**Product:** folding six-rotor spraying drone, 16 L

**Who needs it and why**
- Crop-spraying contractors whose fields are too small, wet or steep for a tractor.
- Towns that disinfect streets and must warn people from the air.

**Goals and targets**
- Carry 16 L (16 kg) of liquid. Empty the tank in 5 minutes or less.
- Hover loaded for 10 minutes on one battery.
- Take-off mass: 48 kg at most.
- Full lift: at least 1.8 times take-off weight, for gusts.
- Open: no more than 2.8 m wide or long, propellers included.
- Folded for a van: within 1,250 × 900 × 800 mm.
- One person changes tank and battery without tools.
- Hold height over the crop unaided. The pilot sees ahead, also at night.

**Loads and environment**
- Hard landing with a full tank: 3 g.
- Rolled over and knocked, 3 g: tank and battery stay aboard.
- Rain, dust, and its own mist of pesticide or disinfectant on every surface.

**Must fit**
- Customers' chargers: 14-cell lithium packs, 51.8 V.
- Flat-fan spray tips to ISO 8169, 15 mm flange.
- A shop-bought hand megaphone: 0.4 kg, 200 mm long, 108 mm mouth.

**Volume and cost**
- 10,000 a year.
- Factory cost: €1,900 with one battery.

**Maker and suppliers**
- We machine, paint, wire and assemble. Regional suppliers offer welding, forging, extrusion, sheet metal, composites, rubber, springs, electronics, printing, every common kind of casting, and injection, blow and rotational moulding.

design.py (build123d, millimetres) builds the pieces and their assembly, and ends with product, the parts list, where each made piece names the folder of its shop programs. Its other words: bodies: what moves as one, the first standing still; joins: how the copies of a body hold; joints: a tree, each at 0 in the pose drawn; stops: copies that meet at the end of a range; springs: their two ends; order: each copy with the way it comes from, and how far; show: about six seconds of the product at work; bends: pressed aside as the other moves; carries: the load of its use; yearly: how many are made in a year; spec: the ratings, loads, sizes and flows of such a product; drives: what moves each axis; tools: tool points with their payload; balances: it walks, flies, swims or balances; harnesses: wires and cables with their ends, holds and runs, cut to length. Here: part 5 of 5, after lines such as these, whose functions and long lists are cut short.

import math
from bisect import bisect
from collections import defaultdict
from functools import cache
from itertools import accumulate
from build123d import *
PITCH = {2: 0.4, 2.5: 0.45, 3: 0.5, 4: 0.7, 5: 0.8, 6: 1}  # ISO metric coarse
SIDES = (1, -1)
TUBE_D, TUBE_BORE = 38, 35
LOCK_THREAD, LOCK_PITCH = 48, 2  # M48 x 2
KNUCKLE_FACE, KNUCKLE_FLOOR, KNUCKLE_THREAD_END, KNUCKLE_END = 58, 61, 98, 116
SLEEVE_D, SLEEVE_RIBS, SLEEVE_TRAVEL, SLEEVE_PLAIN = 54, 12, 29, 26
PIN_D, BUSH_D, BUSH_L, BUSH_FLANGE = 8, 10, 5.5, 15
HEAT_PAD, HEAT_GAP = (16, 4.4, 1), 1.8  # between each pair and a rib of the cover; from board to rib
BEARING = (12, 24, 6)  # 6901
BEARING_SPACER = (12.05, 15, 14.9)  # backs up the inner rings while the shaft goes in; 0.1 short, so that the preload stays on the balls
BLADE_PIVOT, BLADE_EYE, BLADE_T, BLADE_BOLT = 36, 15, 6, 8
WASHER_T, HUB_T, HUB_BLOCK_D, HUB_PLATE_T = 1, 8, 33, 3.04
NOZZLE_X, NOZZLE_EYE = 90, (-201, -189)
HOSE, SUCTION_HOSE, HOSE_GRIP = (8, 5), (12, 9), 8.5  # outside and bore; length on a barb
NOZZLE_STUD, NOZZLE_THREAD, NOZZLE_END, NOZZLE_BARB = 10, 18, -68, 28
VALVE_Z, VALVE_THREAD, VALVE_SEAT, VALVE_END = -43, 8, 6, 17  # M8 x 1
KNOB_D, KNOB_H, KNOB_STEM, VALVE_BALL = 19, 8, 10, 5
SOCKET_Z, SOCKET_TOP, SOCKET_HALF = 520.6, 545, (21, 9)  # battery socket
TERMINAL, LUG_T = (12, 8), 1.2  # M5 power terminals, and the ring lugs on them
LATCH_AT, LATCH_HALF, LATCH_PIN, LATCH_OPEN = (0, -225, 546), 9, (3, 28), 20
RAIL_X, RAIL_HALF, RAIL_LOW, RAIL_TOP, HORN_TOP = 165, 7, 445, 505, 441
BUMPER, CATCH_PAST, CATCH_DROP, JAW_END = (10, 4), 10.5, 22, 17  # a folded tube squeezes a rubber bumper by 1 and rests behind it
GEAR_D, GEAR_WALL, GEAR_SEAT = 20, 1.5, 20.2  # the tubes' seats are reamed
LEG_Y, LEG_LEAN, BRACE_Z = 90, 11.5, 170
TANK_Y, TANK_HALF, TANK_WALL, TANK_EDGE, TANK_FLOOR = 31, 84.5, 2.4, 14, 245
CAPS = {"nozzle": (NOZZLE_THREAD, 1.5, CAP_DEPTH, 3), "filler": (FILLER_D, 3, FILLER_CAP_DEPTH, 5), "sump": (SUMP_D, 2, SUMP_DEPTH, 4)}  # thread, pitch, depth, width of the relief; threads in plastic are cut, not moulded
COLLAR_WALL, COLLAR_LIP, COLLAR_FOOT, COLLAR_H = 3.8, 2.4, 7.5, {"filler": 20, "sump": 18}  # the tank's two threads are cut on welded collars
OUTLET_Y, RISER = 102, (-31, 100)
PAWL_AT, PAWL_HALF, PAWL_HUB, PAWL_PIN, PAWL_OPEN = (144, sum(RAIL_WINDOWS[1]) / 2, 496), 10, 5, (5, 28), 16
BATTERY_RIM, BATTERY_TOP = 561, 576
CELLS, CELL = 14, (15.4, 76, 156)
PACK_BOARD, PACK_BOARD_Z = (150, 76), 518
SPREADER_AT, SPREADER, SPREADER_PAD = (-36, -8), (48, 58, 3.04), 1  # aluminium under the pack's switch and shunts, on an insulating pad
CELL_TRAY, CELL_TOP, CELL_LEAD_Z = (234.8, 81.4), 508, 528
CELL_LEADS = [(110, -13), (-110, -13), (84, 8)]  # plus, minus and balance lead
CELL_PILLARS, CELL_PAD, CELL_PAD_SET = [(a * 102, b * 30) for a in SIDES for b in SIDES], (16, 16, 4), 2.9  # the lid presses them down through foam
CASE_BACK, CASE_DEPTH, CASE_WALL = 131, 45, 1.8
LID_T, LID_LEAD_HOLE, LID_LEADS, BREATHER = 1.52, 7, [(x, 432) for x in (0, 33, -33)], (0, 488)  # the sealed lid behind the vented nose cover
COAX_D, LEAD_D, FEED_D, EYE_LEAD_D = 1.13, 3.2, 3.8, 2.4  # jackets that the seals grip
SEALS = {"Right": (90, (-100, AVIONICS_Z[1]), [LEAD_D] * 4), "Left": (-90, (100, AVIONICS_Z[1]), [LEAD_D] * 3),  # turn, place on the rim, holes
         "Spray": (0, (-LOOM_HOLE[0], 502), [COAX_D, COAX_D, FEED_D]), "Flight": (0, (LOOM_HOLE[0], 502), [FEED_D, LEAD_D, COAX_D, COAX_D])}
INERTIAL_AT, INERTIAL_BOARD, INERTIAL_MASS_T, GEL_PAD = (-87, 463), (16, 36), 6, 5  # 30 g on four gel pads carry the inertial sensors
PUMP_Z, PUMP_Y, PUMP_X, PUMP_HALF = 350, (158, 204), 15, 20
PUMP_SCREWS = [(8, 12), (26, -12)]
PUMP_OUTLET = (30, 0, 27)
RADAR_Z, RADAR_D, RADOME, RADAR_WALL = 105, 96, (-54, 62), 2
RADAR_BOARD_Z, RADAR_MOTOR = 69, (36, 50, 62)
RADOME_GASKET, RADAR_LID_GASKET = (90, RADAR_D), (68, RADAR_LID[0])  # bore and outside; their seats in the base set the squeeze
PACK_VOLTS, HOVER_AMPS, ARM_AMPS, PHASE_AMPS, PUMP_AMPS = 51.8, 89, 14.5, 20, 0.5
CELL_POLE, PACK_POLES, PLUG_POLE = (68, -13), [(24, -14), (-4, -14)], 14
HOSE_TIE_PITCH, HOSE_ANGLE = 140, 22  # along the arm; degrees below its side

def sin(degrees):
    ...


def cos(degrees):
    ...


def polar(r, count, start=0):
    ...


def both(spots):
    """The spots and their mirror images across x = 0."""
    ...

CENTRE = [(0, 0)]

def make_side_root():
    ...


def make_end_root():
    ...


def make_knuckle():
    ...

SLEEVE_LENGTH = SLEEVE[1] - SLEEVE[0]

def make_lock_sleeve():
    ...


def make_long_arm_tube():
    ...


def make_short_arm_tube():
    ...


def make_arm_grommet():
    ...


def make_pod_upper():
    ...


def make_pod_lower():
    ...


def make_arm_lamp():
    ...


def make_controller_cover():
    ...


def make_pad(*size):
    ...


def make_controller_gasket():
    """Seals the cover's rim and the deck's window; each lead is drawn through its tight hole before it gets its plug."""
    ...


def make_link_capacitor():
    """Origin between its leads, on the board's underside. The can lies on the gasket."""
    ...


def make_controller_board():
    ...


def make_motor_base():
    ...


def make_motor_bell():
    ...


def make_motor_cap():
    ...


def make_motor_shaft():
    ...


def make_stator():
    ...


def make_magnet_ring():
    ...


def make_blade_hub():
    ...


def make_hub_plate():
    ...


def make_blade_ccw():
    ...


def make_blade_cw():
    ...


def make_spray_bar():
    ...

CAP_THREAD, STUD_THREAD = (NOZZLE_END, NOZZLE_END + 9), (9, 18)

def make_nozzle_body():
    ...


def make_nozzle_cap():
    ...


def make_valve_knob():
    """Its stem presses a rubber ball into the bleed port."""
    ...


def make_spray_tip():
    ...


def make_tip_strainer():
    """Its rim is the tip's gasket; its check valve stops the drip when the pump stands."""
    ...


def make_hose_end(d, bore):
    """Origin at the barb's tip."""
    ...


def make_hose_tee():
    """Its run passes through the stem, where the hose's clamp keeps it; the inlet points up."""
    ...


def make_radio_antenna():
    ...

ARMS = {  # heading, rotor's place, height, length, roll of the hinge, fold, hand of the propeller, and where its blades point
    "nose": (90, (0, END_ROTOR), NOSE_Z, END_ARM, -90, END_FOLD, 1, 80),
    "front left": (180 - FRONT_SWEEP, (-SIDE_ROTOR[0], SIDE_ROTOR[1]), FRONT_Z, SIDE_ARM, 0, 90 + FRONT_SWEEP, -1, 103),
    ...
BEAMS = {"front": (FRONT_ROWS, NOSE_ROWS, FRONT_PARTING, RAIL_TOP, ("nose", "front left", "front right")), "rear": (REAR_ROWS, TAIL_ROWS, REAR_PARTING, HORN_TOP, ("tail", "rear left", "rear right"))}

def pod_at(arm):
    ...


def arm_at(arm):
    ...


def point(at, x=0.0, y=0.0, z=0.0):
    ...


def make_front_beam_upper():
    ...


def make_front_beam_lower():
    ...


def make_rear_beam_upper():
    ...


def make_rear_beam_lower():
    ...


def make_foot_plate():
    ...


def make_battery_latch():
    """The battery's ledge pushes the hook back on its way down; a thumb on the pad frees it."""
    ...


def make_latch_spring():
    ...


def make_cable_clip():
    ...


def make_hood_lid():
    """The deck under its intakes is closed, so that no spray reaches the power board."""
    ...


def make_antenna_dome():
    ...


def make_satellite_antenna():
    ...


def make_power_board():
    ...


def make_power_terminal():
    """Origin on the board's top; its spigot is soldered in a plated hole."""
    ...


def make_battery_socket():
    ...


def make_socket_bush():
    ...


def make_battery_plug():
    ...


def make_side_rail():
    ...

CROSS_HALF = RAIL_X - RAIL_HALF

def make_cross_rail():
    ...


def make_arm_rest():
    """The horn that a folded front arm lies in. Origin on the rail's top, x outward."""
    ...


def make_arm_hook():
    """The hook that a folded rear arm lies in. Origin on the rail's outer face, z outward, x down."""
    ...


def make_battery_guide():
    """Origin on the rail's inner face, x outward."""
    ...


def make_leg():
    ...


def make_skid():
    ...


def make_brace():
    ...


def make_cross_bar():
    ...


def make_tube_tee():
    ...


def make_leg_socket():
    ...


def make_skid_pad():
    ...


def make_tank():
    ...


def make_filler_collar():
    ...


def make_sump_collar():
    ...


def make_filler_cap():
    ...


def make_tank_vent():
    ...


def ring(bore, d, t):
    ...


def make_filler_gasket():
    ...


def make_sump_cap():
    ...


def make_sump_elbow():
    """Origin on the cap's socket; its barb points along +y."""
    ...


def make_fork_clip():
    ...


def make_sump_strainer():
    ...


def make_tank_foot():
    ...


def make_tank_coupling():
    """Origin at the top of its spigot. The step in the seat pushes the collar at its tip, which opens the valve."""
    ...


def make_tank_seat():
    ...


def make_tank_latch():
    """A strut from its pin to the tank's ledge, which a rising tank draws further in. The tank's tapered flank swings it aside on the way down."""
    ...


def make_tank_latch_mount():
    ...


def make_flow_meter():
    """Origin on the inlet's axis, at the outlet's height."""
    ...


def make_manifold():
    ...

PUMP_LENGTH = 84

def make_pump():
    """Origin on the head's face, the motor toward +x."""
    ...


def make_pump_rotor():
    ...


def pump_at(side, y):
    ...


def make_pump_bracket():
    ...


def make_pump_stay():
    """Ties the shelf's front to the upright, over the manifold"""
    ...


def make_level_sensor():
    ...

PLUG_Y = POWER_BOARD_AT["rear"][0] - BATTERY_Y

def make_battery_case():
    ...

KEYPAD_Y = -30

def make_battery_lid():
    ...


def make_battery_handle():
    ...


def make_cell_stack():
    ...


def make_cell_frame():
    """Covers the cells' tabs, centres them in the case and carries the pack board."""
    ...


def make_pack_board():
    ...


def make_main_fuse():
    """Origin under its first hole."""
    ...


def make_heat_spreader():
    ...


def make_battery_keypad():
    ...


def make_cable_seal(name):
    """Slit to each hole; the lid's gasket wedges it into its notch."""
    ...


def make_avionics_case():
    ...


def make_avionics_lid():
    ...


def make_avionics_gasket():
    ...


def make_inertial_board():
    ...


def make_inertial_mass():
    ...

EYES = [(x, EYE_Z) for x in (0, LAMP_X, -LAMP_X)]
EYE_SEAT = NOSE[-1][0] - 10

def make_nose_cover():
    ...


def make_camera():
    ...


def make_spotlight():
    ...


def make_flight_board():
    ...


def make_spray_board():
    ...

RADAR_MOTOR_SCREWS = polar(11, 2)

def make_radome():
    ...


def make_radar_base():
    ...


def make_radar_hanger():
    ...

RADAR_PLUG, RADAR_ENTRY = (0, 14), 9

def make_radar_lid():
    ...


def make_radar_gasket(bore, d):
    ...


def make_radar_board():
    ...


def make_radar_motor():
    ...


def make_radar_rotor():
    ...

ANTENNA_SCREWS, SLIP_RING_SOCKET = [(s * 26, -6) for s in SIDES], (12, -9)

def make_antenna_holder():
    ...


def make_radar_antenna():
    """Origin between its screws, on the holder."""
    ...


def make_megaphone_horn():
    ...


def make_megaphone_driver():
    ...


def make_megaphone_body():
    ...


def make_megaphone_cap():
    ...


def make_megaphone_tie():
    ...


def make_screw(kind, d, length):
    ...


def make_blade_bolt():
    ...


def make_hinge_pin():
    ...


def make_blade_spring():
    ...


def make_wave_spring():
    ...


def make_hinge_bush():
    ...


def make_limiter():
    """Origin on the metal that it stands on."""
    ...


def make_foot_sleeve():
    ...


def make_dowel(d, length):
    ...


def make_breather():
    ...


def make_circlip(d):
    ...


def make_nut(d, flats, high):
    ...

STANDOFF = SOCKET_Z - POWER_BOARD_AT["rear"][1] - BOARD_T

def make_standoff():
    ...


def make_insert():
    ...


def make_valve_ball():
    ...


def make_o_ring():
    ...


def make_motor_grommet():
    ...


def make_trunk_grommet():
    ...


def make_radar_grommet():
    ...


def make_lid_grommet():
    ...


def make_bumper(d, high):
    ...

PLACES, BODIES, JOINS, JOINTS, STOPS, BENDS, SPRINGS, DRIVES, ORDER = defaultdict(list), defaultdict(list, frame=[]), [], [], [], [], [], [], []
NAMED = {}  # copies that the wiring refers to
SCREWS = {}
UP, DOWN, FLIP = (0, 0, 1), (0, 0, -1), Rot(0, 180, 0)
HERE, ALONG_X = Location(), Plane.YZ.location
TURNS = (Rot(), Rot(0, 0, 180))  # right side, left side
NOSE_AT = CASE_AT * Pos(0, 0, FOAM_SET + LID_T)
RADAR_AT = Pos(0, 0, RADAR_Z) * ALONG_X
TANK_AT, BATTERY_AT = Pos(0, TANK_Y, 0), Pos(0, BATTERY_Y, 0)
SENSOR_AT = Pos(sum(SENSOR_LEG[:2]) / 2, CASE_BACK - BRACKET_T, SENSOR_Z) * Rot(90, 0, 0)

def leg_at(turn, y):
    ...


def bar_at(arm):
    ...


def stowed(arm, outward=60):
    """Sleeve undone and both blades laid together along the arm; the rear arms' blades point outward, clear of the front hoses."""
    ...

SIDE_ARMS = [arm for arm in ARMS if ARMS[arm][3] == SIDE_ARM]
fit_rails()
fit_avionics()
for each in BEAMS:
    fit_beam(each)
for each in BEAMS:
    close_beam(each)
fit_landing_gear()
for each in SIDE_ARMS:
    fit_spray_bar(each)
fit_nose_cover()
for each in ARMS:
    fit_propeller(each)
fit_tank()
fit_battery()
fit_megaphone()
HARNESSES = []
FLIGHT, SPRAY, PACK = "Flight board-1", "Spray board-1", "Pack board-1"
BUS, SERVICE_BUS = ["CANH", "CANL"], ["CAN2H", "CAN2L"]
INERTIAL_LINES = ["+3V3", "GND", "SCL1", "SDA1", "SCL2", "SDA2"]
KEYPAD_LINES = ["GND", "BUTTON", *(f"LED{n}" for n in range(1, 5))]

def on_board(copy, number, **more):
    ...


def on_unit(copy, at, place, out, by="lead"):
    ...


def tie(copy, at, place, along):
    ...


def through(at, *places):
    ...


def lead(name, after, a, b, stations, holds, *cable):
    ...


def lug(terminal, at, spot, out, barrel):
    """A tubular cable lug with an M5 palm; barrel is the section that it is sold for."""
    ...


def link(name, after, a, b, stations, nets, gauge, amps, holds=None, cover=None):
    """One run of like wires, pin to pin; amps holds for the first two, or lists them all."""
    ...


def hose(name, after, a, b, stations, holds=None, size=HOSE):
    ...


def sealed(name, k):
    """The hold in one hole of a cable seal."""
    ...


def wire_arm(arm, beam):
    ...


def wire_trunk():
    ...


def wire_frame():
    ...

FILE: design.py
def wire_nose():
    link("Inertial sensors", "@inertial unit", on_board("Inertial board-1", 1), on_board(FLIGHT, 10), [50, (77, 167, 464)], INERTIAL_LINES, 28, 0.01)
    for k, (copy, (x, z)) in enumerate(zip(("Camera-1", "Spotlight-1", "Spotlight-2"), EYES)):
        nets, amps, depth = (["+12V", "LAMP"], 0.25, 8) if k else (["+12V", "GND", "VIDEO"], 0.08, 12)
        grommet = {"lid": {"by": f"Lid grommet-{k + 1}", "at": point(NOSE_AT, *LID_LEADS[k], -LID_T / 2), "along": [0, 1, 0], "after": "@lid"}}
        lead(copy.replace("-", " "), SPRAY, on_board(FLIGHT, 6 + k, keyed="label", fitted_in_place=True), on_unit(copy, NOSE_AT, (x, z, EYE_SEAT - depth), DOWN), [39, "lid", 41] if k else [37, "lid", 37], grommet, nets, EYE_LEAD_D, 0.08, amps)
    for k, (side, y) in enumerate(((s, y) for s in SIDES for y in PUMP_Y), 1):
        pump, upper = on_unit(NAMED["pump", side, y], pump_at(side, y), (PUMP_LENGTH, 10 * side, 0), (1, 0, 0)), y == PUMP_Y[0]
        hole = sealed("Right", 1 + upper) if side > 0 else sealed("Left", 2 - upper)
        lead(f"Pump {k}", SPRAY, pump, on_board(SPRAY, 1 + k, keyed="numbered sleeve"), [100 if upper else 110, (side * 120, (y + 180) / 2, 388), "seal", 43], hole, [f"PUMP{k}", "GND", f"PWM{k}", f"TACH{k}"], LEAD_D, 0.14, PUMP_AMPS)
    tape = {"tape": {"by": "tape", "on": "Avionics case-1", "at": [-84, CASE_BACK - 1.8, 407], "along": [-1, 0, 0]}}
    meter = on_unit("Flow meter-1", HERE, (-19, OUTLET_Y + 6, 400), (-1, 0, 0))
    lead("Flow meter", SPRAY, meter, on_board(SPRAY, 6), [72, (-33, 114, 400), (-56, 124, 403), "tape", 95, (-106, 129, 412), (-122, 148, 424), "seal", 63, (-66, 168, 434)], tape | sealed("Left", 0), ["+12V", "GND", "METER_TX", "METER_RX"], LEAD_D, 0.14)
    tape = {"tape": {"by": "tape", "on": "Pump bracket-1", "at": point(SENSOR_AT, 0, 80, 1.8), "along": UP}}
    sensor = on_unit("Level sensor-1", SENSOR_AT, (0, 7, 6), (0, 1, 0))
    lead("Level sensor", SPRAY, sensor, on_board(SPRAY, 7, keyed="label"), [74, "tape", 125, (102, 127, 388), (120, 148, 408), "seal", 62, (66, 168, 412)], tape | sealed("Right", 0), ["+12V", "GND", "LEVEL"], LEAD_D, 0.14, 0.02)
    leg = leg_at(TURNS[0], LEG_Y)
    ties = {"bar": tie("Cross bar-1", HERE, (160, GEAR_D / 2 + 2, BRACE_Z), (1, 0, 0)), **{f"leg {k}": tie(NAMED["leg", 1, 1], leg, (-GEAR_D / 2 - 2, 0, z), UP) for k, z in enumerate((230, 330), 1)}}
    stations = [110, (98, 0, RADAR_Z + RADAR_PLUG[1]), "bar", 145, (187, 24, 172), (201, 66, 186), "leg 1", 101, "leg 2", 175, (163, 122, 403), (130, 163, 429), "seal", 62, (66, 168, 433)]
    lead("Radar", "@landing gear", on_board("Radar board-1", 1, after="Radar board-1", fitted_in_place=True), on_board(SPRAY, 8), stations, ties | sealed("Right", 3), ["+12V", "GND", *SERVICE_BUS], LEAD_D, 0.14, 0.8)
    x, y = SLIP_RING_SOCKET
    array, rings = on_unit("Radar antenna-1", RADAR_AT, (x, 1.4, -28), (0, -1, 0)), on_unit("Radar rotor-1", RADAR_AT, (x, y, RADAR_MOTOR[0]), DOWN, "JST GH 4")
    link("Radar front end", "Radar antenna-1", array, rings, [70, point(RADAR_AT, x, -14, -12)], ["+12V", "GND", "ECHO_TX", "ECHO_RX"], 28, 0.5, cover="twisted")


def wire_battery():
    at, after = BATTERY_AT, "Battery plug-1"
    contact = lambda x: on_unit(after, at, (x, PLUG_Y + SOCKET_HALF[1], SOCKET_TOP + 17), (0, 1, 0))
    for k, (s, cell, pack) in enumerate(((1, "VBAT", "PACK+"), (-1, "GND", "PACK-"))):
        tab = on_unit("Cell stack-1", at, (*CELL_LEADS[k], CELL_LEAD_Z), (-s, 0, 0))
        link(f"Cells {cell}", "@pack module", tab, lug(NAMED["terminals", "battery"][k], at * Pos(0, 0, PACK_BOARD_Z), both([CELL_POLE])[k], (s, 0, 0), 25), [32], [cell], 4, HOVER_AMPS)
        link(f"Plug {cell}", after, contact(s * PLUG_POLE), on_board(PACK, 3 + k, out=UP, after=PACK), [88, point(at, PACK_POLES[k][0], -28, 553)], [pack], 4, HOVER_AMPS)
    link("Plug bus", after, contact(0), on_board(PACK, 7), [80, point(at, 8, -32, 550)], SERVICE_BUS, 26, 0.05, cover="twisted")
    balance = on_unit("Cell stack-1", at, (*CELL_LEADS[2], CELL_TOP + 4), UP)
    link("Balance lead", after, balance, on_board(PACK, 5), [95, point(at, 45, 18, 549)], ["GND", *(f"CELL{n}" for n in range(1, CELLS + 1)), "NTC"], 26, 0.05)
    link("Keypad", after, on_unit("Battery keypad-1", at, (0, KEYPAD_Y, BATTERY_TOP), DOWN), on_board(PACK, 6), [150, *through(at, (-8, -18, 563), (-70, -5, 560), (-60, 22, 548))], KEYPAD_LINES, 28, 0.01)


def lay_hoses():
    sump, riser = NAMED["suction ends"]
    hose("Suction hose", riser["drawn"], sump, riser, [322, (*RISER, 270)], size=SUCTION_HOSE)
    for arm in SIDE_ARMS:
        name, side, front = arm.capitalize(), 1 if "right" in arm else -1, arm.startswith("front")
        pump, (*outlets, inlet) = NAMED["pump end", arm], NAMED["tee ends", arm]
        r, last = (TUBE_D + HOSE[0]) / 2 + 0.2, pump["drawn"]
        beside = (-r * cos(HOSE_ANGLE) * cos(ARMS[arm][4]), -r * sin(HOSE_ANGLE))  # outboard when the arm is folded
        on_arm = {f"arm {k}": tie(NAMED["tube", arm], arm_at(arm), (k * HOSE_TIE_PITCH, *beside), (1, 0, 0)) for k in (1, 2, 3)}
        on_rail = {} if front else {f"rail {k}": tie(f"Side rail-{1 + (side < 0)}", HERE, (side * (CROSS_HALF + 1), y, RAIL_LOW - HOSE[0] / 2 - 0.2), (0, -1, 0)) for k, y in enumerate((20, -22), 1)}
        under_rail = [235, (side * 128, 148, 388), (side * 146, 90, 422), "rail 1", 42, "rail 2", 380, (side * 146, -90, 420), (side * 166, -150, 402), (side * 205, -215, 398)]
        loop = [425, (side * 140, 226, 400), (side * 168, 222, 500), (side * 255, 215, 542)] if front else under_rail
        hose(f"{name} hose", last, pump, inlet, [*loop, "arm 1", HOSE_TIE_PITCH + 0.5, "arm 2", HOSE_TIE_PITCH + 0.5, "arm 3", 215, point(pod_at(arm), -162, beside[0], -42)], on_rail | on_arm)
        for k, (s, outlet, nozzle) in enumerate(zip(SIDES, outlets, NAMED["nozzle ends", arm]), 1):
            hose(f"{name} branch {k}", last, outlet, nozzle, [90 + 5 * s])


for each in BEAMS:
    for limb in BEAMS[each][4]:
        wire_arm(limb, each)
wire_trunk()
wire_frame()
wire_nose()
wire_battery()
lay_hoses()


def copies(piece, shape):
    return [Compound.cast(shape.wrapped.Moved(at.wrapped)) for at in PLACES[piece]]


def screw_copies(piece):
    return copies(piece, make_screw(*SCREWS[piece][:3]))


if __name__ == "__main__":
    assembly = Compound(children=[
        *copies("Side rail", make_side_rail()),  # Side rail
        *copies("Cross rail", make_cross_rail()),  # Cross rail
        *copies("Battery guide", make_battery_guide()),  # Battery guide
        *copies("Arm rest", make_arm_rest()),  # Arm rest
        *copies("Arm hook", make_arm_hook()),  # Arm hook
        *copies("Front beam upper", make_front_beam_upper()),  # Front beam upper
        *copies("Front beam lower", make_front_beam_lower()),  # Front beam lower
        *copies("Rear beam upper", make_rear_beam_upper()),  # Rear beam upper
        *copies("Rear beam lower", make_rear_beam_lower()),  # Rear beam lower
        *copies("Hood lid", make_hood_lid()),  # Hood lid
        *copies("Antenna dome", make_antenna_dome()),  # Antenna dome
        *copies("Side root", make_side_root()),  # Side root
        *copies("End root", make_end_root()),  # End root
        *copies("Knuckle", make_knuckle()),  # Knuckle
        *copies("Lock sleeve", make_lock_sleeve()),  # Lock sleeve
        *copies("Pod upper", make_pod_upper()),  # Pod upper
        *copies("Pod lower", make_pod_lower()),  # Pod lower
        *copies("Controller cover", make_controller_cover()),  # Controller cover
        *copies("Controller board", make_controller_board()),  # Controller board
        *copies("Motor base", make_motor_base()),  # Motor base
        *copies("Motor bell", make_motor_bell()),  # Motor bell
        *copies("Motor shaft", make_motor_shaft()),  # Motor shaft
        *copies("Blade hub", make_blade_hub()),  # Blade hub
        *copies("Hub plate", make_hub_plate()),  # Hub plate
        *copies("Blade CCW", make_blade_ccw()),  # Blade CCW
        *copies("Blade CW", make_blade_cw()),  # Blade CW
        *copies("Spray bar", make_spray_bar()),  # Spray bar
        *copies("Nozzle body", make_nozzle_body()),  # Nozzle body
        *copies("Nozzle cap", make_nozzle_cap()),  # Nozzle cap
        *copies("Valve knob", make_valve_knob()),  # Valve knob
        *copies("Leg", make_leg()),  # Leg
        *copies("Skid", make_skid()),  # Skid
        *copies("Brace", make_brace()),  # Brace
        *copies("Cross bar", make_cross_bar()),  # Cross bar
        *copies("Tube tee", make_tube_tee()),  # Tube tee
        *copies("Leg socket", make_leg_socket()),  # Leg socket
        *copies("Skid pad", make_skid_pad()),  # Skid pad
        *copies("Tank", make_tank()),  # Tank
        *copies("Filler collar", make_filler_collar()),  # Filler collar
        *copies("Sump collar", make_sump_collar()),  # Sump collar
        *copies("Filler cap", make_filler_cap()),  # Filler cap
        *copies("Filler gasket", make_filler_gasket()),  # Filler gasket
        *copies("Sump cap", make_sump_cap()),  # Sump cap
        *copies("Tank foot", make_tank_foot()),  # Tank foot
        *copies("Tank seat", make_tank_seat()),  # Tank seat
        *copies("Tank latch", make_tank_latch()),  # Tank latch
        *copies("Tank latch mount", make_tank_latch_mount()),  # Tank latch mount
        *copies("Manifold", make_manifold()),  # Manifold
        *copies("Pump bracket", make_pump_bracket()),  # Pump bracket
        *copies("Battery case", make_battery_case()),  # Battery case
        *copies("Battery lid", make_battery_lid()),  # Battery lid
        *copies("Battery handle", make_battery_handle()),  # Battery handle
        *copies("Cell frame", make_cell_frame()),  # Cell frame
        *copies("Pack board", make_pack_board()),  # Pack board
        *copies("Power board", make_power_board()),  # Power board
        *copies("Avionics case", make_avionics_case()),  # Avionics case
        *copies("Nose cover", make_nose_cover()),  # Nose cover
        *copies("Flight board", make_flight_board()),  # Flight board
        *copies("Spray board", make_spray_board()),  # Spray board
        *copies("Radome", make_radome()),  # Radome
        *copies("Radar base", make_radar_base()),  # Radar base
        *copies("Radar hanger", make_radar_hanger()),  # Radar hanger
        *copies("Radar lid", make_radar_lid()),  # Radar lid
        *copies("Radar board", make_radar_board()),  # Radar board
        *copies("Antenna holder", make_antenna_holder()),  # Antenna holder
        *copies("Controller gasket", make_controller_gasket()),  # Controller gasket
        *copies("Motor cap", make_motor_cap()),  # Motor cap
        *copies("Foot plate", make_foot_plate()),  # Foot plate
        *copies("Battery latch", make_battery_latch()),  # Battery latch
        *copies("Latch spring", make_latch_spring()),  # Latch spring
        *copies("Pump stay", make_pump_stay()),  # Pump stay
        *copies("Heat spreader", make_heat_spreader()),  # Heat spreader
        *copies("Avionics lid", make_avionics_lid()),  # Avionics lid
        *copies("Avionics gasket", make_avionics_gasket()),  # Avionics gasket
        *copies("Radome gasket", make_radar_gasket(*RADOME_GASKET)),  # Radome gasket
        *copies("Radar lid gasket", make_radar_gasket(*RADAR_LID_GASKET)),  # Radar lid gasket
        *copies("Inertial board", make_inertial_board()),  # Inertial board
        *copies("Inertial mass", make_inertial_mass()),  # Inertial mass
        *copies("Long arm tube", make_long_arm_tube()),  # Long arm tube
        *copies("Short arm tube", make_short_arm_tube()),  # Short arm tube
        *copies("Arm grommet", make_arm_grommet()),  # Arm grommet
        *copies("Motor grommet", make_motor_grommet()),  # Motor grommet
        *copies("Trunk grommet", make_trunk_grommet()),  # Trunk grommet
        *copies("Hinge pin", make_hinge_pin()),  # Hinge pin
        *copies("Pin circlip", make_circlip(PIN_D)),  # Pin circlip
        *copies("Hinge bush", make_hinge_bush()),  # Hinge bush
        *copies("Arm catch", make_bumper(*BUMPER)),  # Arm catch
        *copies("Foot sleeve", make_foot_sleeve()),  # Foot sleeve
        *copies("Limiter", make_limiter()),  # Limiter
        *copies("Wave spring", make_wave_spring()),  # Wave spring
        *copies("Bearing spacer", ring(*BEARING_SPACER)),  # Bearing spacer
        *copies("Link capacitor", make_link_capacitor()),  # Link capacitor
        *copies("Latch pin", make_dowel(*LATCH_PIN)),  # Latch pin
        *copies("Tank latch pin", make_dowel(*PAWL_PIN)),  # Tank latch pin
        *copies("Power terminal", make_power_terminal()),  # Power terminal
        *copies("Main fuse", make_main_fuse()),  # Main fuse
        *copies("Socket bush", make_socket_bush()),  # Socket bush
        *copies("Spreader pad", make_pad(*SPREADER[:2], SPREADER_PAD)),  # Spreader pad
        *copies("Gel pad", make_pad(GEL_PAD, GEL_PAD, GEL_PAD)),  # Gel pad
        *copies("Lid grommet", make_lid_grommet()),  # Lid grommet
        *copies("Breather", make_breather()),  # Breather
        *copies("Sump elbow", make_sump_elbow()),  # Sump elbow
        *copies("Fork clip", make_fork_clip()),  # Fork clip
        *copies("Right cable seal", make_cable_seal("Right")),  # Right cable seal
        *copies("Left cable seal", make_cable_seal("Left")),  # Left cable seal
        *copies("Spray cable seal", make_cable_seal("Spray")),  # Spray cable seal
        *copies("Flight cable seal", make_cable_seal("Flight")),  # Flight cable seal
        *copies("Heat pad", make_pad(*HEAT_PAD)),  # Heat pad
        *copies("Radar grommet", make_radar_grommet()),  # Radar grommet
        *copies("Stator", make_stator()),  # Stator
        *copies("Magnet ring", make_magnet_ring()),  # Magnet ring
        *copies("Bearing outer ring", ring(15.9, BEARING[1], BEARING[2])),  # Bearing outer ring
        *copies("Bearing inner ring", ring(BEARING[0], 15.8, BEARING[2])),  # Bearing inner ring
        *copies("Circlip", make_circlip(BEARING[0])),  # Circlip
        *copies("Blade washer", ring(BLADE_BOLT + 0.2, 24, WASHER_T)),  # Blade washer
        *copies("Blade spring", make_blade_spring()),  # Blade spring
        *copies("Blade bolt", make_blade_bolt()),  # Blade bolt
        *copies("Arm lamp", make_arm_lamp()),  # Arm lamp
        *copies("Radio antenna", make_radio_antenna()),  # Radio antenna
        *copies("Antenna nut", make_nut(6, 10, 3)),  # Antenna nut
        *copies("Nozzle nut", make_nut(NOZZLE_STUD, 16, 5)),  # Nozzle nut
        *copies("Spray tip", make_spray_tip()),  # Spray tip
        *copies("Tip strainer", make_tip_strainer()),  # Tip strainer
        *copies("Hose end", make_hose_end(*HOSE)),  # Hose end
        *copies("Suction hose end", make_hose_end(*SUCTION_HOSE)),  # Suction hose end
        *copies("Valve ball", make_valve_ball()),  # Valve ball
        *copies("Hose tee", make_hose_tee()),  # Hose tee
        *copies("Cable clip", make_cable_clip()),  # Cable clip
        *copies("Satellite antenna", make_satellite_antenna()),  # Satellite antenna
        *copies("Insert", make_insert()),  # Insert
        *copies("Standoff", make_standoff()),  # Standoff
        *copies("Battery socket", make_battery_socket()),  # Battery socket
        *copies("Battery plug", make_battery_plug()),  # Battery plug
        *copies("Cell stack", make_cell_stack()),  # Cell stack
        *copies("Battery keypad", make_battery_keypad()),  # Battery keypad
        *copies("Cell pad", make_pad(*CELL_PAD)),  # Cell pad
        *copies("Battery foot", make_bumper(16, 8)),  # Battery foot
        *copies("Tank vent", make_tank_vent()),  # Tank vent
        *copies("Sump strainer", make_sump_strainer()),  # Sump strainer
        *copies("Tank coupling", make_tank_coupling()),  # Tank coupling
        *copies("O-ring", make_o_ring()),  # O-ring
        *copies("Flow meter", make_flow_meter()),  # Flow meter
        *copies("Level sensor", make_level_sensor()),  # Level sensor
        *copies("Pump", make_pump()),  # Pump
        *copies("Pump rotor", make_pump_rotor()),  # Pump rotor
        *copies("Camera", make_camera()),  # Camera
        *copies("Spotlight", make_spotlight()),  # Spotlight
        *copies("Radar motor", make_radar_motor()),  # Radar motor
        *copies("Radar rotor", make_radar_rotor()),  # Radar rotor
        *copies("Radar antenna", make_radar_antenna()),  # Radar antenna
        *copies("Megaphone horn", make_megaphone_horn()),  # Megaphone horn
        *copies("Megaphone driver", make_megaphone_driver()),  # Megaphone driver
        *copies("Megaphone body", make_megaphone_body()),  # Megaphone body
        *copies("Megaphone cap", make_megaphone_cap()),  # Megaphone cap
        *copies("Megaphone tie", make_megaphone_tie()),  # Megaphone tie
        *screw_copies("Cap screw M3x5"),  # Cap screw M3x5
        *screw_copies("Cap screw M3x25"),  # Cap screw M3x25
        *screw_copies("Cap screw M4x12"),  # Cap screw M4x12
        *screw_copies("Cap screw M4x25"),  # Cap screw M4x25
        *screw_copies("Cap screw M5x8"),  # Cap screw M5x8
        *screw_copies("Cap screw M5x16"),  # Cap screw M5x16
        *screw_copies("Button screw M3x5"),  # Button screw M3x5
        *screw_copies("Button screw M3x6"),  # Button screw M3x6
        *screw_copies("Button screw M3x8"),  # Button screw M3x8
        *screw_copies("Button screw M3x10"),  # Button screw M3x10
        *screw_copies("Button screw M4x10"),  # Button screw M4x10
        *screw_copies("Button screw M4x30"),  # Button screw M4x30
        *screw_copies("Tapping screw 2.9x9.5"),  # Tapping screw 2.9x9.5
        *screw_copies("Tapping screw 2.9x13"),  # Tapping screw 2.9x13
        *screw_copies("Tapping screw 3.9x16"),  # Tapping screw 3.9x16
        *screw_copies("Tapping screw 3.9x32"),  # Tapping screw 3.9x32
        *screw_copies("Sealing screw 2.9x9.5"),  # Sealing screw 2.9x9.5
        *screw_copies("Sealing screw 2.9x13"),  # Sealing screw 2.9x13
    ])


def thread(male, d, pitch, start, end):
    return {"male": male, "d": d, "pitch": pitch, "from": list(start), "to": list(end)}


def upright(male, d, pitch, z0, z1):
    return thread(male, d, pitch, (0, 0, z0), (0, 0, z1))


def cap_thread(kind):
    d, pitch, depth, relief = CAPS[kind]
    return [upright(False, d, pitch, 0, depth - relief)]


def collar_thread(kind):
    return [upright(True, *CAPS[kind][:2], COLLAR_FOOT, COLLAR_H[kind])]


def tapped_m3(spots, z, depth):
    return [thread(False, 3, PITCH[3], (x, y, z), (x, y, z + depth)) for x, y in spots]


def made(folder, material, finish, threads=None):
    return {"folder": folder, "material": material, "finish": finish, **({"threads": threads} if threads else {})}


def bought(name, material, finish, grams, **more):
    return {"bought": name, "material": material, "finish": finish, "grams": grams, **more}


BLACK, ORANGE = "#1e1e20 plastic", "#ee5420 plastic"
MOTOR = "frameless brushless outrunner motor 10015, 75 KV, 51.8 V 2400 W"
PUMP = "brushless diaphragm pump 48 V 25 W, 0.9 L/min at 4.5 bar, with motor and driver"
SCANNER = "gimbal motor 3508, 12 V 5 W, with Hall angle sensor and slip ring"
MEGAPHONE = "hand megaphone 10 W with recorder and its own battery"


def running(rotors, radar, pumps, seconds):
    move = {**{f"{arm} rotor": 360 * rotors for arm in ARMS}, "radar": 360 * radar, **{f"pump {k}": 360 * pumps for k in range(1, 5)}}
    return {"move": move, "seconds": seconds, "steady": True}


def packing(turns):
    """After that many turns the rotors stop, the blades are laid in, the sleeves undone and the arms folded."""
    stow = lambda *outward: {name: angle + 360 * turns * name.endswith("rotor") for arm in ARMS for name, angle in stowed(arm, *outward).items()}
    folds = [{f"{arm} fold": ARMS[arm][5] for arm in ARMS if arm.startswith("front") == last} for last in (False, True)]
    return [{"move": move, "seconds": 0.8} for move in (stow(), *folds, stow(20))]


product = {
    "name": "Folding six-rotor spraying drone, 16 L",
    "yearly": 10000,
    "pieces": {
        "Side rail": made("side_rail", "aluminium A380", "black paint"),
        "Cross rail": made("cross_rail", "aluminium A380", "black paint"),
        "Battery guide": made("battery_guide", "PA6-GF30", BLACK),
        "Arm rest": made("arm_rest", "PA6-GF30", BLACK),
        "Arm hook": made("arm_hook", "PA6-GF30", BLACK),
        "Front beam upper": made("front_beam_upper", "PA6-GF30", BLACK),
        "Front beam lower": made("front_beam_lower", "PA6-GF30", BLACK),
        "Rear beam upper": made("rear_beam_upper", "PA6-GF30", BLACK),
        "Rear beam lower": made("rear_beam_lower", "PA6-GF30", BLACK),
        "Hood lid": made("hood_lid", "ASA", BLACK),
        "Antenna dome": made("antenna_dome", "ASA", BLACK),
        "Side root": made("side_root", "aluminium A380", "black paint"),
        "End root": made("end_root", "aluminium A380", "black paint"),
        "Knuckle": made("knuckle", "aluminium A380", "black paint", [thread(True, LOCK_THREAD, LOCK_PITCH, (KNUCKLE_FACE, 0, 0), (KNUCKLE_THREAD_END, 0, 0))]),
        "Lock sleeve": made("lock_sleeve", "PA6-GF30", BLACK, [thread(False, LOCK_THREAD, LOCK_PITCH, (0, 0, SLEEVE_PLAIN), (0, 0, SLEEVE_LENGTH))]),
        "Pod upper": made("pod_upper", "PA6-GF30", BLACK),
        "Pod lower": made("pod_lower", "PA6-GF30", BLACK),
        "Controller cover": made("controller_cover", "aluminium A380", "black paint"),
        "Controller board": made("controller_board", "FR4", "green plastic"),
        "Motor base": made("motor_base", "aluminium A380", "black paint"),
        "Motor bell": made("motor_bell", "aluminium A380", "black paint"),
        "Motor shaft": made("motor_shaft", "stainless steel 420", "steel"),
        "Blade hub": made("blade_hub", "aluminium A380", "black paint"),
        "Hub plate": made("hub_plate", "aluminium 6061-T6", "black anodised"),
        "Blade CCW": made("blade_ccw", "PA6-GF30", "#3a3c40 plastic"),
        "Blade CW": made("blade_cw", "PA6-GF30", "#3a3c40 plastic"),
        "Spray bar": made("spray_bar", "PA6-GF30", BLACK),
        "Nozzle body": made("nozzle_body", "acetal (POM)", BLACK, [upright(True, NOZZLE_STUD, 1, *STUD_THREAD), upright(True, *CAPS["nozzle"][:2], *CAP_THREAD), thread(False, VALVE_THREAD, 1, (VALVE_END, 0, VALVE_Z), (VALVE_END - 7, 0, VALVE_Z))]),
        "Nozzle cap": made("nozzle_cap", "acetal (POM)", ORANGE, cap_thread("nozzle")),
        "Valve knob": made("valve_knob", "acetal (POM)", ORANGE, [upright(True, VALVE_THREAD, 1, 1 - KNOB_STEM, -2)]),
        "Leg": made("leg", "aluminium 6061-T6", "black anodised"),
        "Skid": made("skid", "aluminium 6061-T6", "black anodised"),
        "Brace": made("brace", "aluminium 6061-T6", "black anodised"),
        "Cross bar": made("cross_bar", "aluminium 6061-T6", "black anodised"),
        "Tube tee": made("tube_tee", "PA6-GF30", BLACK),
        "Leg socket": made("leg_socket", "aluminium A380", "black paint"),
        "Skid pad": made("skid_pad", "rubber EPDM", "black rubber"),
        "Tank": made("tank", "HDPE", "#dde3b4 plastic"),
        "Filler collar": made("filler_collar", "HDPE", "#dde3b4 plastic", collar_thread("filler")),
        "Sump collar": made("sump_collar", "HDPE", "#dde3b4 plastic", collar_thread("sump")),
        "Filler cap": made("filler_cap", "PP", "#3a3c40 plastic", cap_thread("filler")),
        "Filler gasket": made("filler_gasket", "rubber EPDM", "black rubber"),
        "Sump cap": made("sump_cap", "PP", BLACK, cap_thread("sump")),
        "Tank foot": made("tank_foot", "HDPE", BLACK),
        "Tank seat": made("tank_seat", "PP", BLACK),
        "Tank latch": made("tank_latch", "PA6-GF30", BLACK),
        "Tank latch mount": made("tank_latch_mount", "PA6-GF30", BLACK),
        "Manifold": made("manifold", "PP", BLACK),
        "Pump bracket": made("pump_bracket", "aluminium 5052-H32", "black anodised"),
        "Battery case": made("battery_case", "PC V0", "#4a4a4c plastic"),
        "Battery lid": made("battery_lid", "PC V0", BLACK),
        "Battery handle": made("battery_handle", "PA6-GF30", BLACK),
        "Cell frame": made("cell_frame", "PC V0", BLACK),
        "Pack board": made("pack_board", "FR4", "green plastic"),
        "Power board": made("power_board", "FR4", "green plastic"),
        "Avionics case": made("avionics_case", "aluminium A380", "black paint"),
        "Nose cover": made("nose_cover", "ASA", ORANGE),
        "Flight board": made("flight_board", "FR4", "green plastic"),
        "Spray board": made("spray_board", "FR4", "green plastic"),
        "Radome": made("radome", "ASA", BLACK),
        "Radar base": made("radar_base", "aluminium A380", "black paint"),
        "Radar hanger": made("radar_hanger", "aluminium A380", "black paint"),
        "Radar lid": made("radar_lid", "ASA", BLACK),
        "Radar board": made("radar_board", "FR4", "green plastic"),
        "Antenna holder": made("antenna_holder", "PA6-GF30", BLACK),
        "Controller gasket": made("controller_gasket", "foam", "black rubber"),
        "Motor cap": made("motor_cap", "aluminium 5052-H32", "black anodised"),
        "Foot plate": made("foot_plate", "mild steel S235", "zinc steel"),
        "Battery latch": made("battery_latch", "PA6-GF30", BLACK),
        "Latch spring": made("latch_spring", "stainless steel 304", "steel"),
        "Pump stay": made("pump_stay", "PA6-GF30", BLACK),
        "Heat spreader": made("heat_spreader", "aluminium 5052-H32", "aluminium"),
        "Avionics lid": made("avionics_lid", "aluminium 5052-H32", "black anodised"),
        "Avionics gasket": made("avionics_gasket", "foam", "black rubber"),
        "Radome gasket": made("radome_gasket", "foam", "black rubber"),
        "Radar lid gasket": made("radar_lid_gasket", "foam", "black rubber"),
        "Inertial board": made("inertial_board", "FR4", "green plastic"),
        "Inertial mass": made("inertial_mass", "stainless steel 304", "steel"),
        "Long arm tube": bought("carbon fibre tube 38 x 35, 482 long, cut and drilled", "carbon fibre", "#2a2a2c plastic", 128),
        "Short arm tube": bought("carbon fibre tube 38 x 35, 237 long, cut and drilled", "carbon fibre", "#2a2a2c plastic", 63),
        "Arm grommet": bought("split cable grommet 24 x 8", "rubber EPDM", "black rubber", 3.5),
        "Motor grommet": bought("open grommet for a 14 hole, 2 plate", "rubber EPDM", "black rubber", 0.4),
        "Trunk grommet": bought("open grommet for a 16 hole, 2.2 plate", "rubber EPDM", "black rubber", 0.5),
        "Hinge pin": bought("headed hinge pin 8 x 44 with circlip groove, hardened and ground f7", "stainless steel 420", "steel", 19.5),
        "Pin circlip": bought("shaft circlip DIN 471 8 x 0.8, groove 7.6 x 0.9", "stainless spring steel 301", "steel", 0.24, flexible=True),
        "Hinge bush": bought("flanged composite bush 8 x 10 x 5.5, flange 15", "mild steel strip with sintered bronze and PTFE lining", "tin-plated steel", 1.9),
        "Arm catch": {"bought": "FOOT 10x4"},
        "Foot sleeve": bought("knurled compression limiter for M5, 8 x 4", "stainless steel 304", "steel", 0.9),
        "Limiter": bought("headed, knurled compression limiter for M4, 7 x 4", "stainless steel 304", "blackened steel", 1.2),
        "Wave spring": bought("bearing preload wave spring 12.2 x 15.6, free height 1.8, 40 N at 1", "stainless spring steel 301", "steel", 0.15, flexible=True),
        "Bearing spacer": bought("bearing spacer collar 12 x 15, 14.9 long", "aluminium 6061-T6", "aluminium", 2.5),
        "Link capacitor": bought("low-impedance electrolytic capacitor 330 uF 80 V, 12.5 x 25, leads bent", "aluminium and tinned copper", "black plastic", 4.6),
        "Latch pin": {"bought": "ISO2338 3x28 A2", "material": "stainless steel 304"},
        "Tank latch pin": {"bought": "ISO2338 5x28 A2", "material": "stainless steel 304"},
        "Power terminal": bought("solder-in power terminal M5, 160 A", "brass", "tin-plated steel", 7, threads=[upright(False, 5, PITCH[5], TERMINAL[1], -0.5)]),
        "Main fuse": bought("MIDI bolt-down fuse 200 A 70 V, M5", "copper", "tin-plated steel", 6),
        "Socket bush": bought("mounting grommet for M3, for a 6 hole, 3 plate", "rubber EPDM", "black rubber", 0.2),
        "Spreader pad": bought("insulating thermal gap pad 48 x 58 x 1, self-adhesive", "silicone", "grey rubber", 7),
        "Gel pad": bought("damping gel chip 5 x 5 x 5, self-adhesive", "silicone", "grey rubber", 0.13),
        "Lid grommet": bought("sealing grommet for a 7 hole, 1.5 plate, 2.4 cable", "rubber EPDM", "black rubber", 0.2),
        "Breather": bought("waterproof vent membrane 10 mm on self-adhesive polyester backing", "PET", "white plastic", 0.02),
        "Sump elbow": bought("plug-in elbow 10 mm with 9 mm hose barb", "PP", BLACK, 3.4),
        "Fork clip": bought("fork clip for a 10 mm plug-in fitting, wire 1.5", "stainless spring steel 301", "steel", 0.8, flexible=True),

        **{f"{name} cable seal": bought(f"split cable entry seal 25 x 14 for cables of {', '.join(map(str, holes))} mm", "rubber EPDM", "black rubber", 2.8) for name, (_, _, holes) in SEALS.items()},
        "Heat pad": bought("thermal gap pad 16 x 4.4 x 1, self-adhesive", "silicone", "grey rubber", 0.2),
        "Radar grommet": bought("sealing grommet for a 9 hole, 2 plate, 3.2 cable", "rubber EPDM", "black rubber", 0.3),
        "Stator": bought(MOTOR, "copper on silicon steel", "copper", 265),
        "Magnet ring": bought(MOTOR, "steel and NdFeB", "black paint", 130),
        "Bearing outer ring": {"bought": "BEARING 6901"},
        "Bearing inner ring": {"bought": "BEARING 6901"},
        "Circlip": bought("shaft circlip DIN 471 12 x 1, groove 11.5 x 1.1", "spring steel", "blackened spring steel", 0.5, flexible=True),
        "Blade washer": bought("composite thrust washer 8.2 x 24 x 1, PTFE on steel", "stainless steel 304", "steel", 3),
        "Blade spring": bought("disc spring 20 x 8.2 x 0.6, free height 1.3", "stainless spring steel 301", "steel", 1.2, flexible=True),
        "Blade bolt": bought("low-head shoulder screw 8 x 12, M6, 12.9, with locking patch", "alloy steel 42CrMo4", "steel", 9, threads=[thread(True, 6, 1, (0, 0, 0), (0, 0, -HUB_T))]),
        "Arm lamp": bought("sealed LED position lamp 12 V 0.5 W", "PC", "#d8504a plastic", 4),
        "Radio antenna": bought("dipole antenna 2.4 and 5.8 GHz, M6 stud", "ABS", BLACK, 14, threads=[thread(True, 6, 1, (0, 0, 0), (0, 0, 8))]),
        "Antenna nut": {"bought": "ISO4035 M6"},
        "Nozzle nut": {"bought": "ISO4035 M10x1 A2", "material": "stainless steel 304", "finish": "blackened steel"},
        "Spray tip": bought("flat-fan spray tip 110-01, ISO 8169", "acetal (POM)", ORANGE, 1.5),
        "Tip strainer": bought("tip strainer 100 mesh with rubber gasket and 0.35 bar anti-drip check", "rubber FKM", "black rubber", 1.8),
        "Hose end": bought("ear clamp 9.5 on the end of its hose", "rubber and stainless steel", "dark grey rubber", 1),
        "Suction hose end": bought("ear clamp 13.3 on the end of its hose", "rubber and stainless steel", "dark grey rubber", 1.6),
        "Valve ball": bought("valve ball 5 mm, rubber", "rubber FKM", "black rubber", 0.12),
        "Hose tee": bought("barbed hose tee 5 mm", "acetal (POM)", BLACK, 3),
        "Cable clip": bought("P-clip 10 mm, nylon, hole 4.4", "pa66", BLACK, 0.8),
        "Satellite antenna": bought("helical RTK antenna L1 L2, 3.3 V", "PC", "grey plastic", 18),
        "Insert": {"bought": "INSERT M3x6"},
        "Standoff": bought("hexagon standoff M3 x 60, female at both ends", "aluminium 6061-T6", "aluminium", 4, threads=tapped_m3(CENTRE, 0, 9) + tapped_m3(CENTRE, STANDOFF, -9)),
        "Battery socket": bought("blade connector, male, 60 V 200 A (300 A for 30 s), guided, with two signal contacts", "PBT-GF30 V0", BLACK, 45),
        "Battery plug": bought("blade connector, female, 60 V 200 A (300 A for 30 s), guided, with two signal contacts", "PBT-GF30 V0", BLACK, 45),
        "Cell stack": bought("lithium pouch cell stack 14S, 51.8 V 17.5 Ah, with balance lead and thermistor", "lithium polymer cells", "aluminium", 5450),
        "Battery keypad": bought("membrane keypad, one button and four LEDs, 3.3 V", "PET", "grey plastic", 2),
        "Cell pad": bought("microcellular foam pad 16 x 16 x 4, self-adhesive", "foam", "black rubber", 0.5),
        "Battery foot": {"bought": "FOOT 16x8"},
        "Tank vent": bought("umbrella vent valve 14 mm", "rubber FKM", "black rubber", 0.7),
        "Sump strainer": bought("cup strainer 50 mesh with rubber rim", "rubber EPDM", "grey rubber", 4),
        "Tank coupling": bought("self-closing tank coupling 10 mm, weld-on", "HDPE", BLACK, 24),
        "O-ring": {"bought": "ORING 7.5x1.5", "material": "rubber FKM"},
        "Flow meter": bought("electromagnetic flow meter 0.45 to 5 L/min, 12 V", "PP", BLACK, 110),
        "Level sensor": bought("capacitive liquid level sensor 12 V, self-adhesive", "ABS", BLACK, 8),
        "Pump": bought(PUMP, "PP and aluminium", BLACK, 190, threads=tapped_m3(PUMP_SCREWS, -PUMP_HALF, 7)),
        "Pump rotor": bought(PUMP, "steel", "steel", 60),
        "Camera": bought("sealed FPV camera module 12 V 1 W", "aluminium", BLACK, 18),
        "Spotlight": bought("sealed LED spotlight 12 V 3 W", "aluminium", "aluminium", 15),
        "Radar motor": bought(SCANNER, "aluminium", "black anodised", 70, threads=tapped_m3(RADAR_MOTOR_SCREWS, RADAR_MOTOR[2], -8)),
        "Radar rotor": bought(SCANNER, "aluminium and steel", "black anodised", 45, threads=tapped_m3(polar(13, 2, 90), RADAR_MOTOR[0], 5)),
        "Radar antenna": bought("24 GHz radar front end with patch array, 12 V 6 W", "aluminium and laminate", "gold", 65, threads=[thread(False, 3, 0.5, (x, 0, 0), (x, 5.5, 0)) for x, _ in ANTENNA_SCREWS]),
        "Megaphone horn": bought(MEGAPHONE, "ABS", "#c8202c plastic", 90),
        "Megaphone driver": bought(MEGAPHONE, "ABS", "#2f7cc4 plastic", 130),
        "Megaphone body": bought(MEGAPHONE, "ABS", "white plastic", 150),
        "Megaphone cap": bought(MEGAPHONE, "ABS", "#c8202c plastic", 30),
        "Megaphone tie": bought("cable tie 7.6 x 300, nylon, 540 N", "pa66", BLACK, 3, flexible=True),
        **{name: {"bought": screw[3], "material": "stainless steel 304", "finish": "blackened steel"} for name, screw in SCREWS.items()},
    },
    "bodies": dict(BODIES),
    "joins": JOINS,
    "joints": sorted(JOINTS, key=lambda j: (j["on"] != "frame", j["on"].endswith("rotor"))),
    "stops": STOPS,
    "bends": BENDS,
    "springs": SPRINGS,
    "drives": DRIVES,
    "tools": [{"on": "Tank-1", "at": [0, TANK_Y, 450], "payload_kg": 16}],
    "balances": True,
    "harnesses": HARNESSES,
    "order": ORDER,
    "show": [running(1, 1, 0, 1), running(7, 4, 6, 3), *packing(7)],
    "carries": [{"on": ["Tank-1"], "newtons": 160}],
    "spec": {
        "grams": 25200,  # aircraft 18.5 kg, battery 6.3 kg, and an estimated 0.4 kg of megaphone
        "volts": 51.8,
        "watts": 4600,
        "run_hours": 0.17,
        "flows": [
            {"of": "water", "bar": 0, "in": [0, TANK_Y, TANK_FLOOR + 20], "out": point(pump_at(1, PUMP_Y[1]), -5), "bore": 4},  # tank to pump
            {"of": "water", "bar": 4.5, "in": point(pump_at(1, PUMP_Y[1]) * Pos(-4, 0, 0), *PUMP_OUTLET), "out": point(bar_at("front right"), NOZZLE_X, 0, NOZZLE_EYE[0] + NOZZLE_END - 4), "bore": 2.5},  # pump to tip
        ],
    },
}
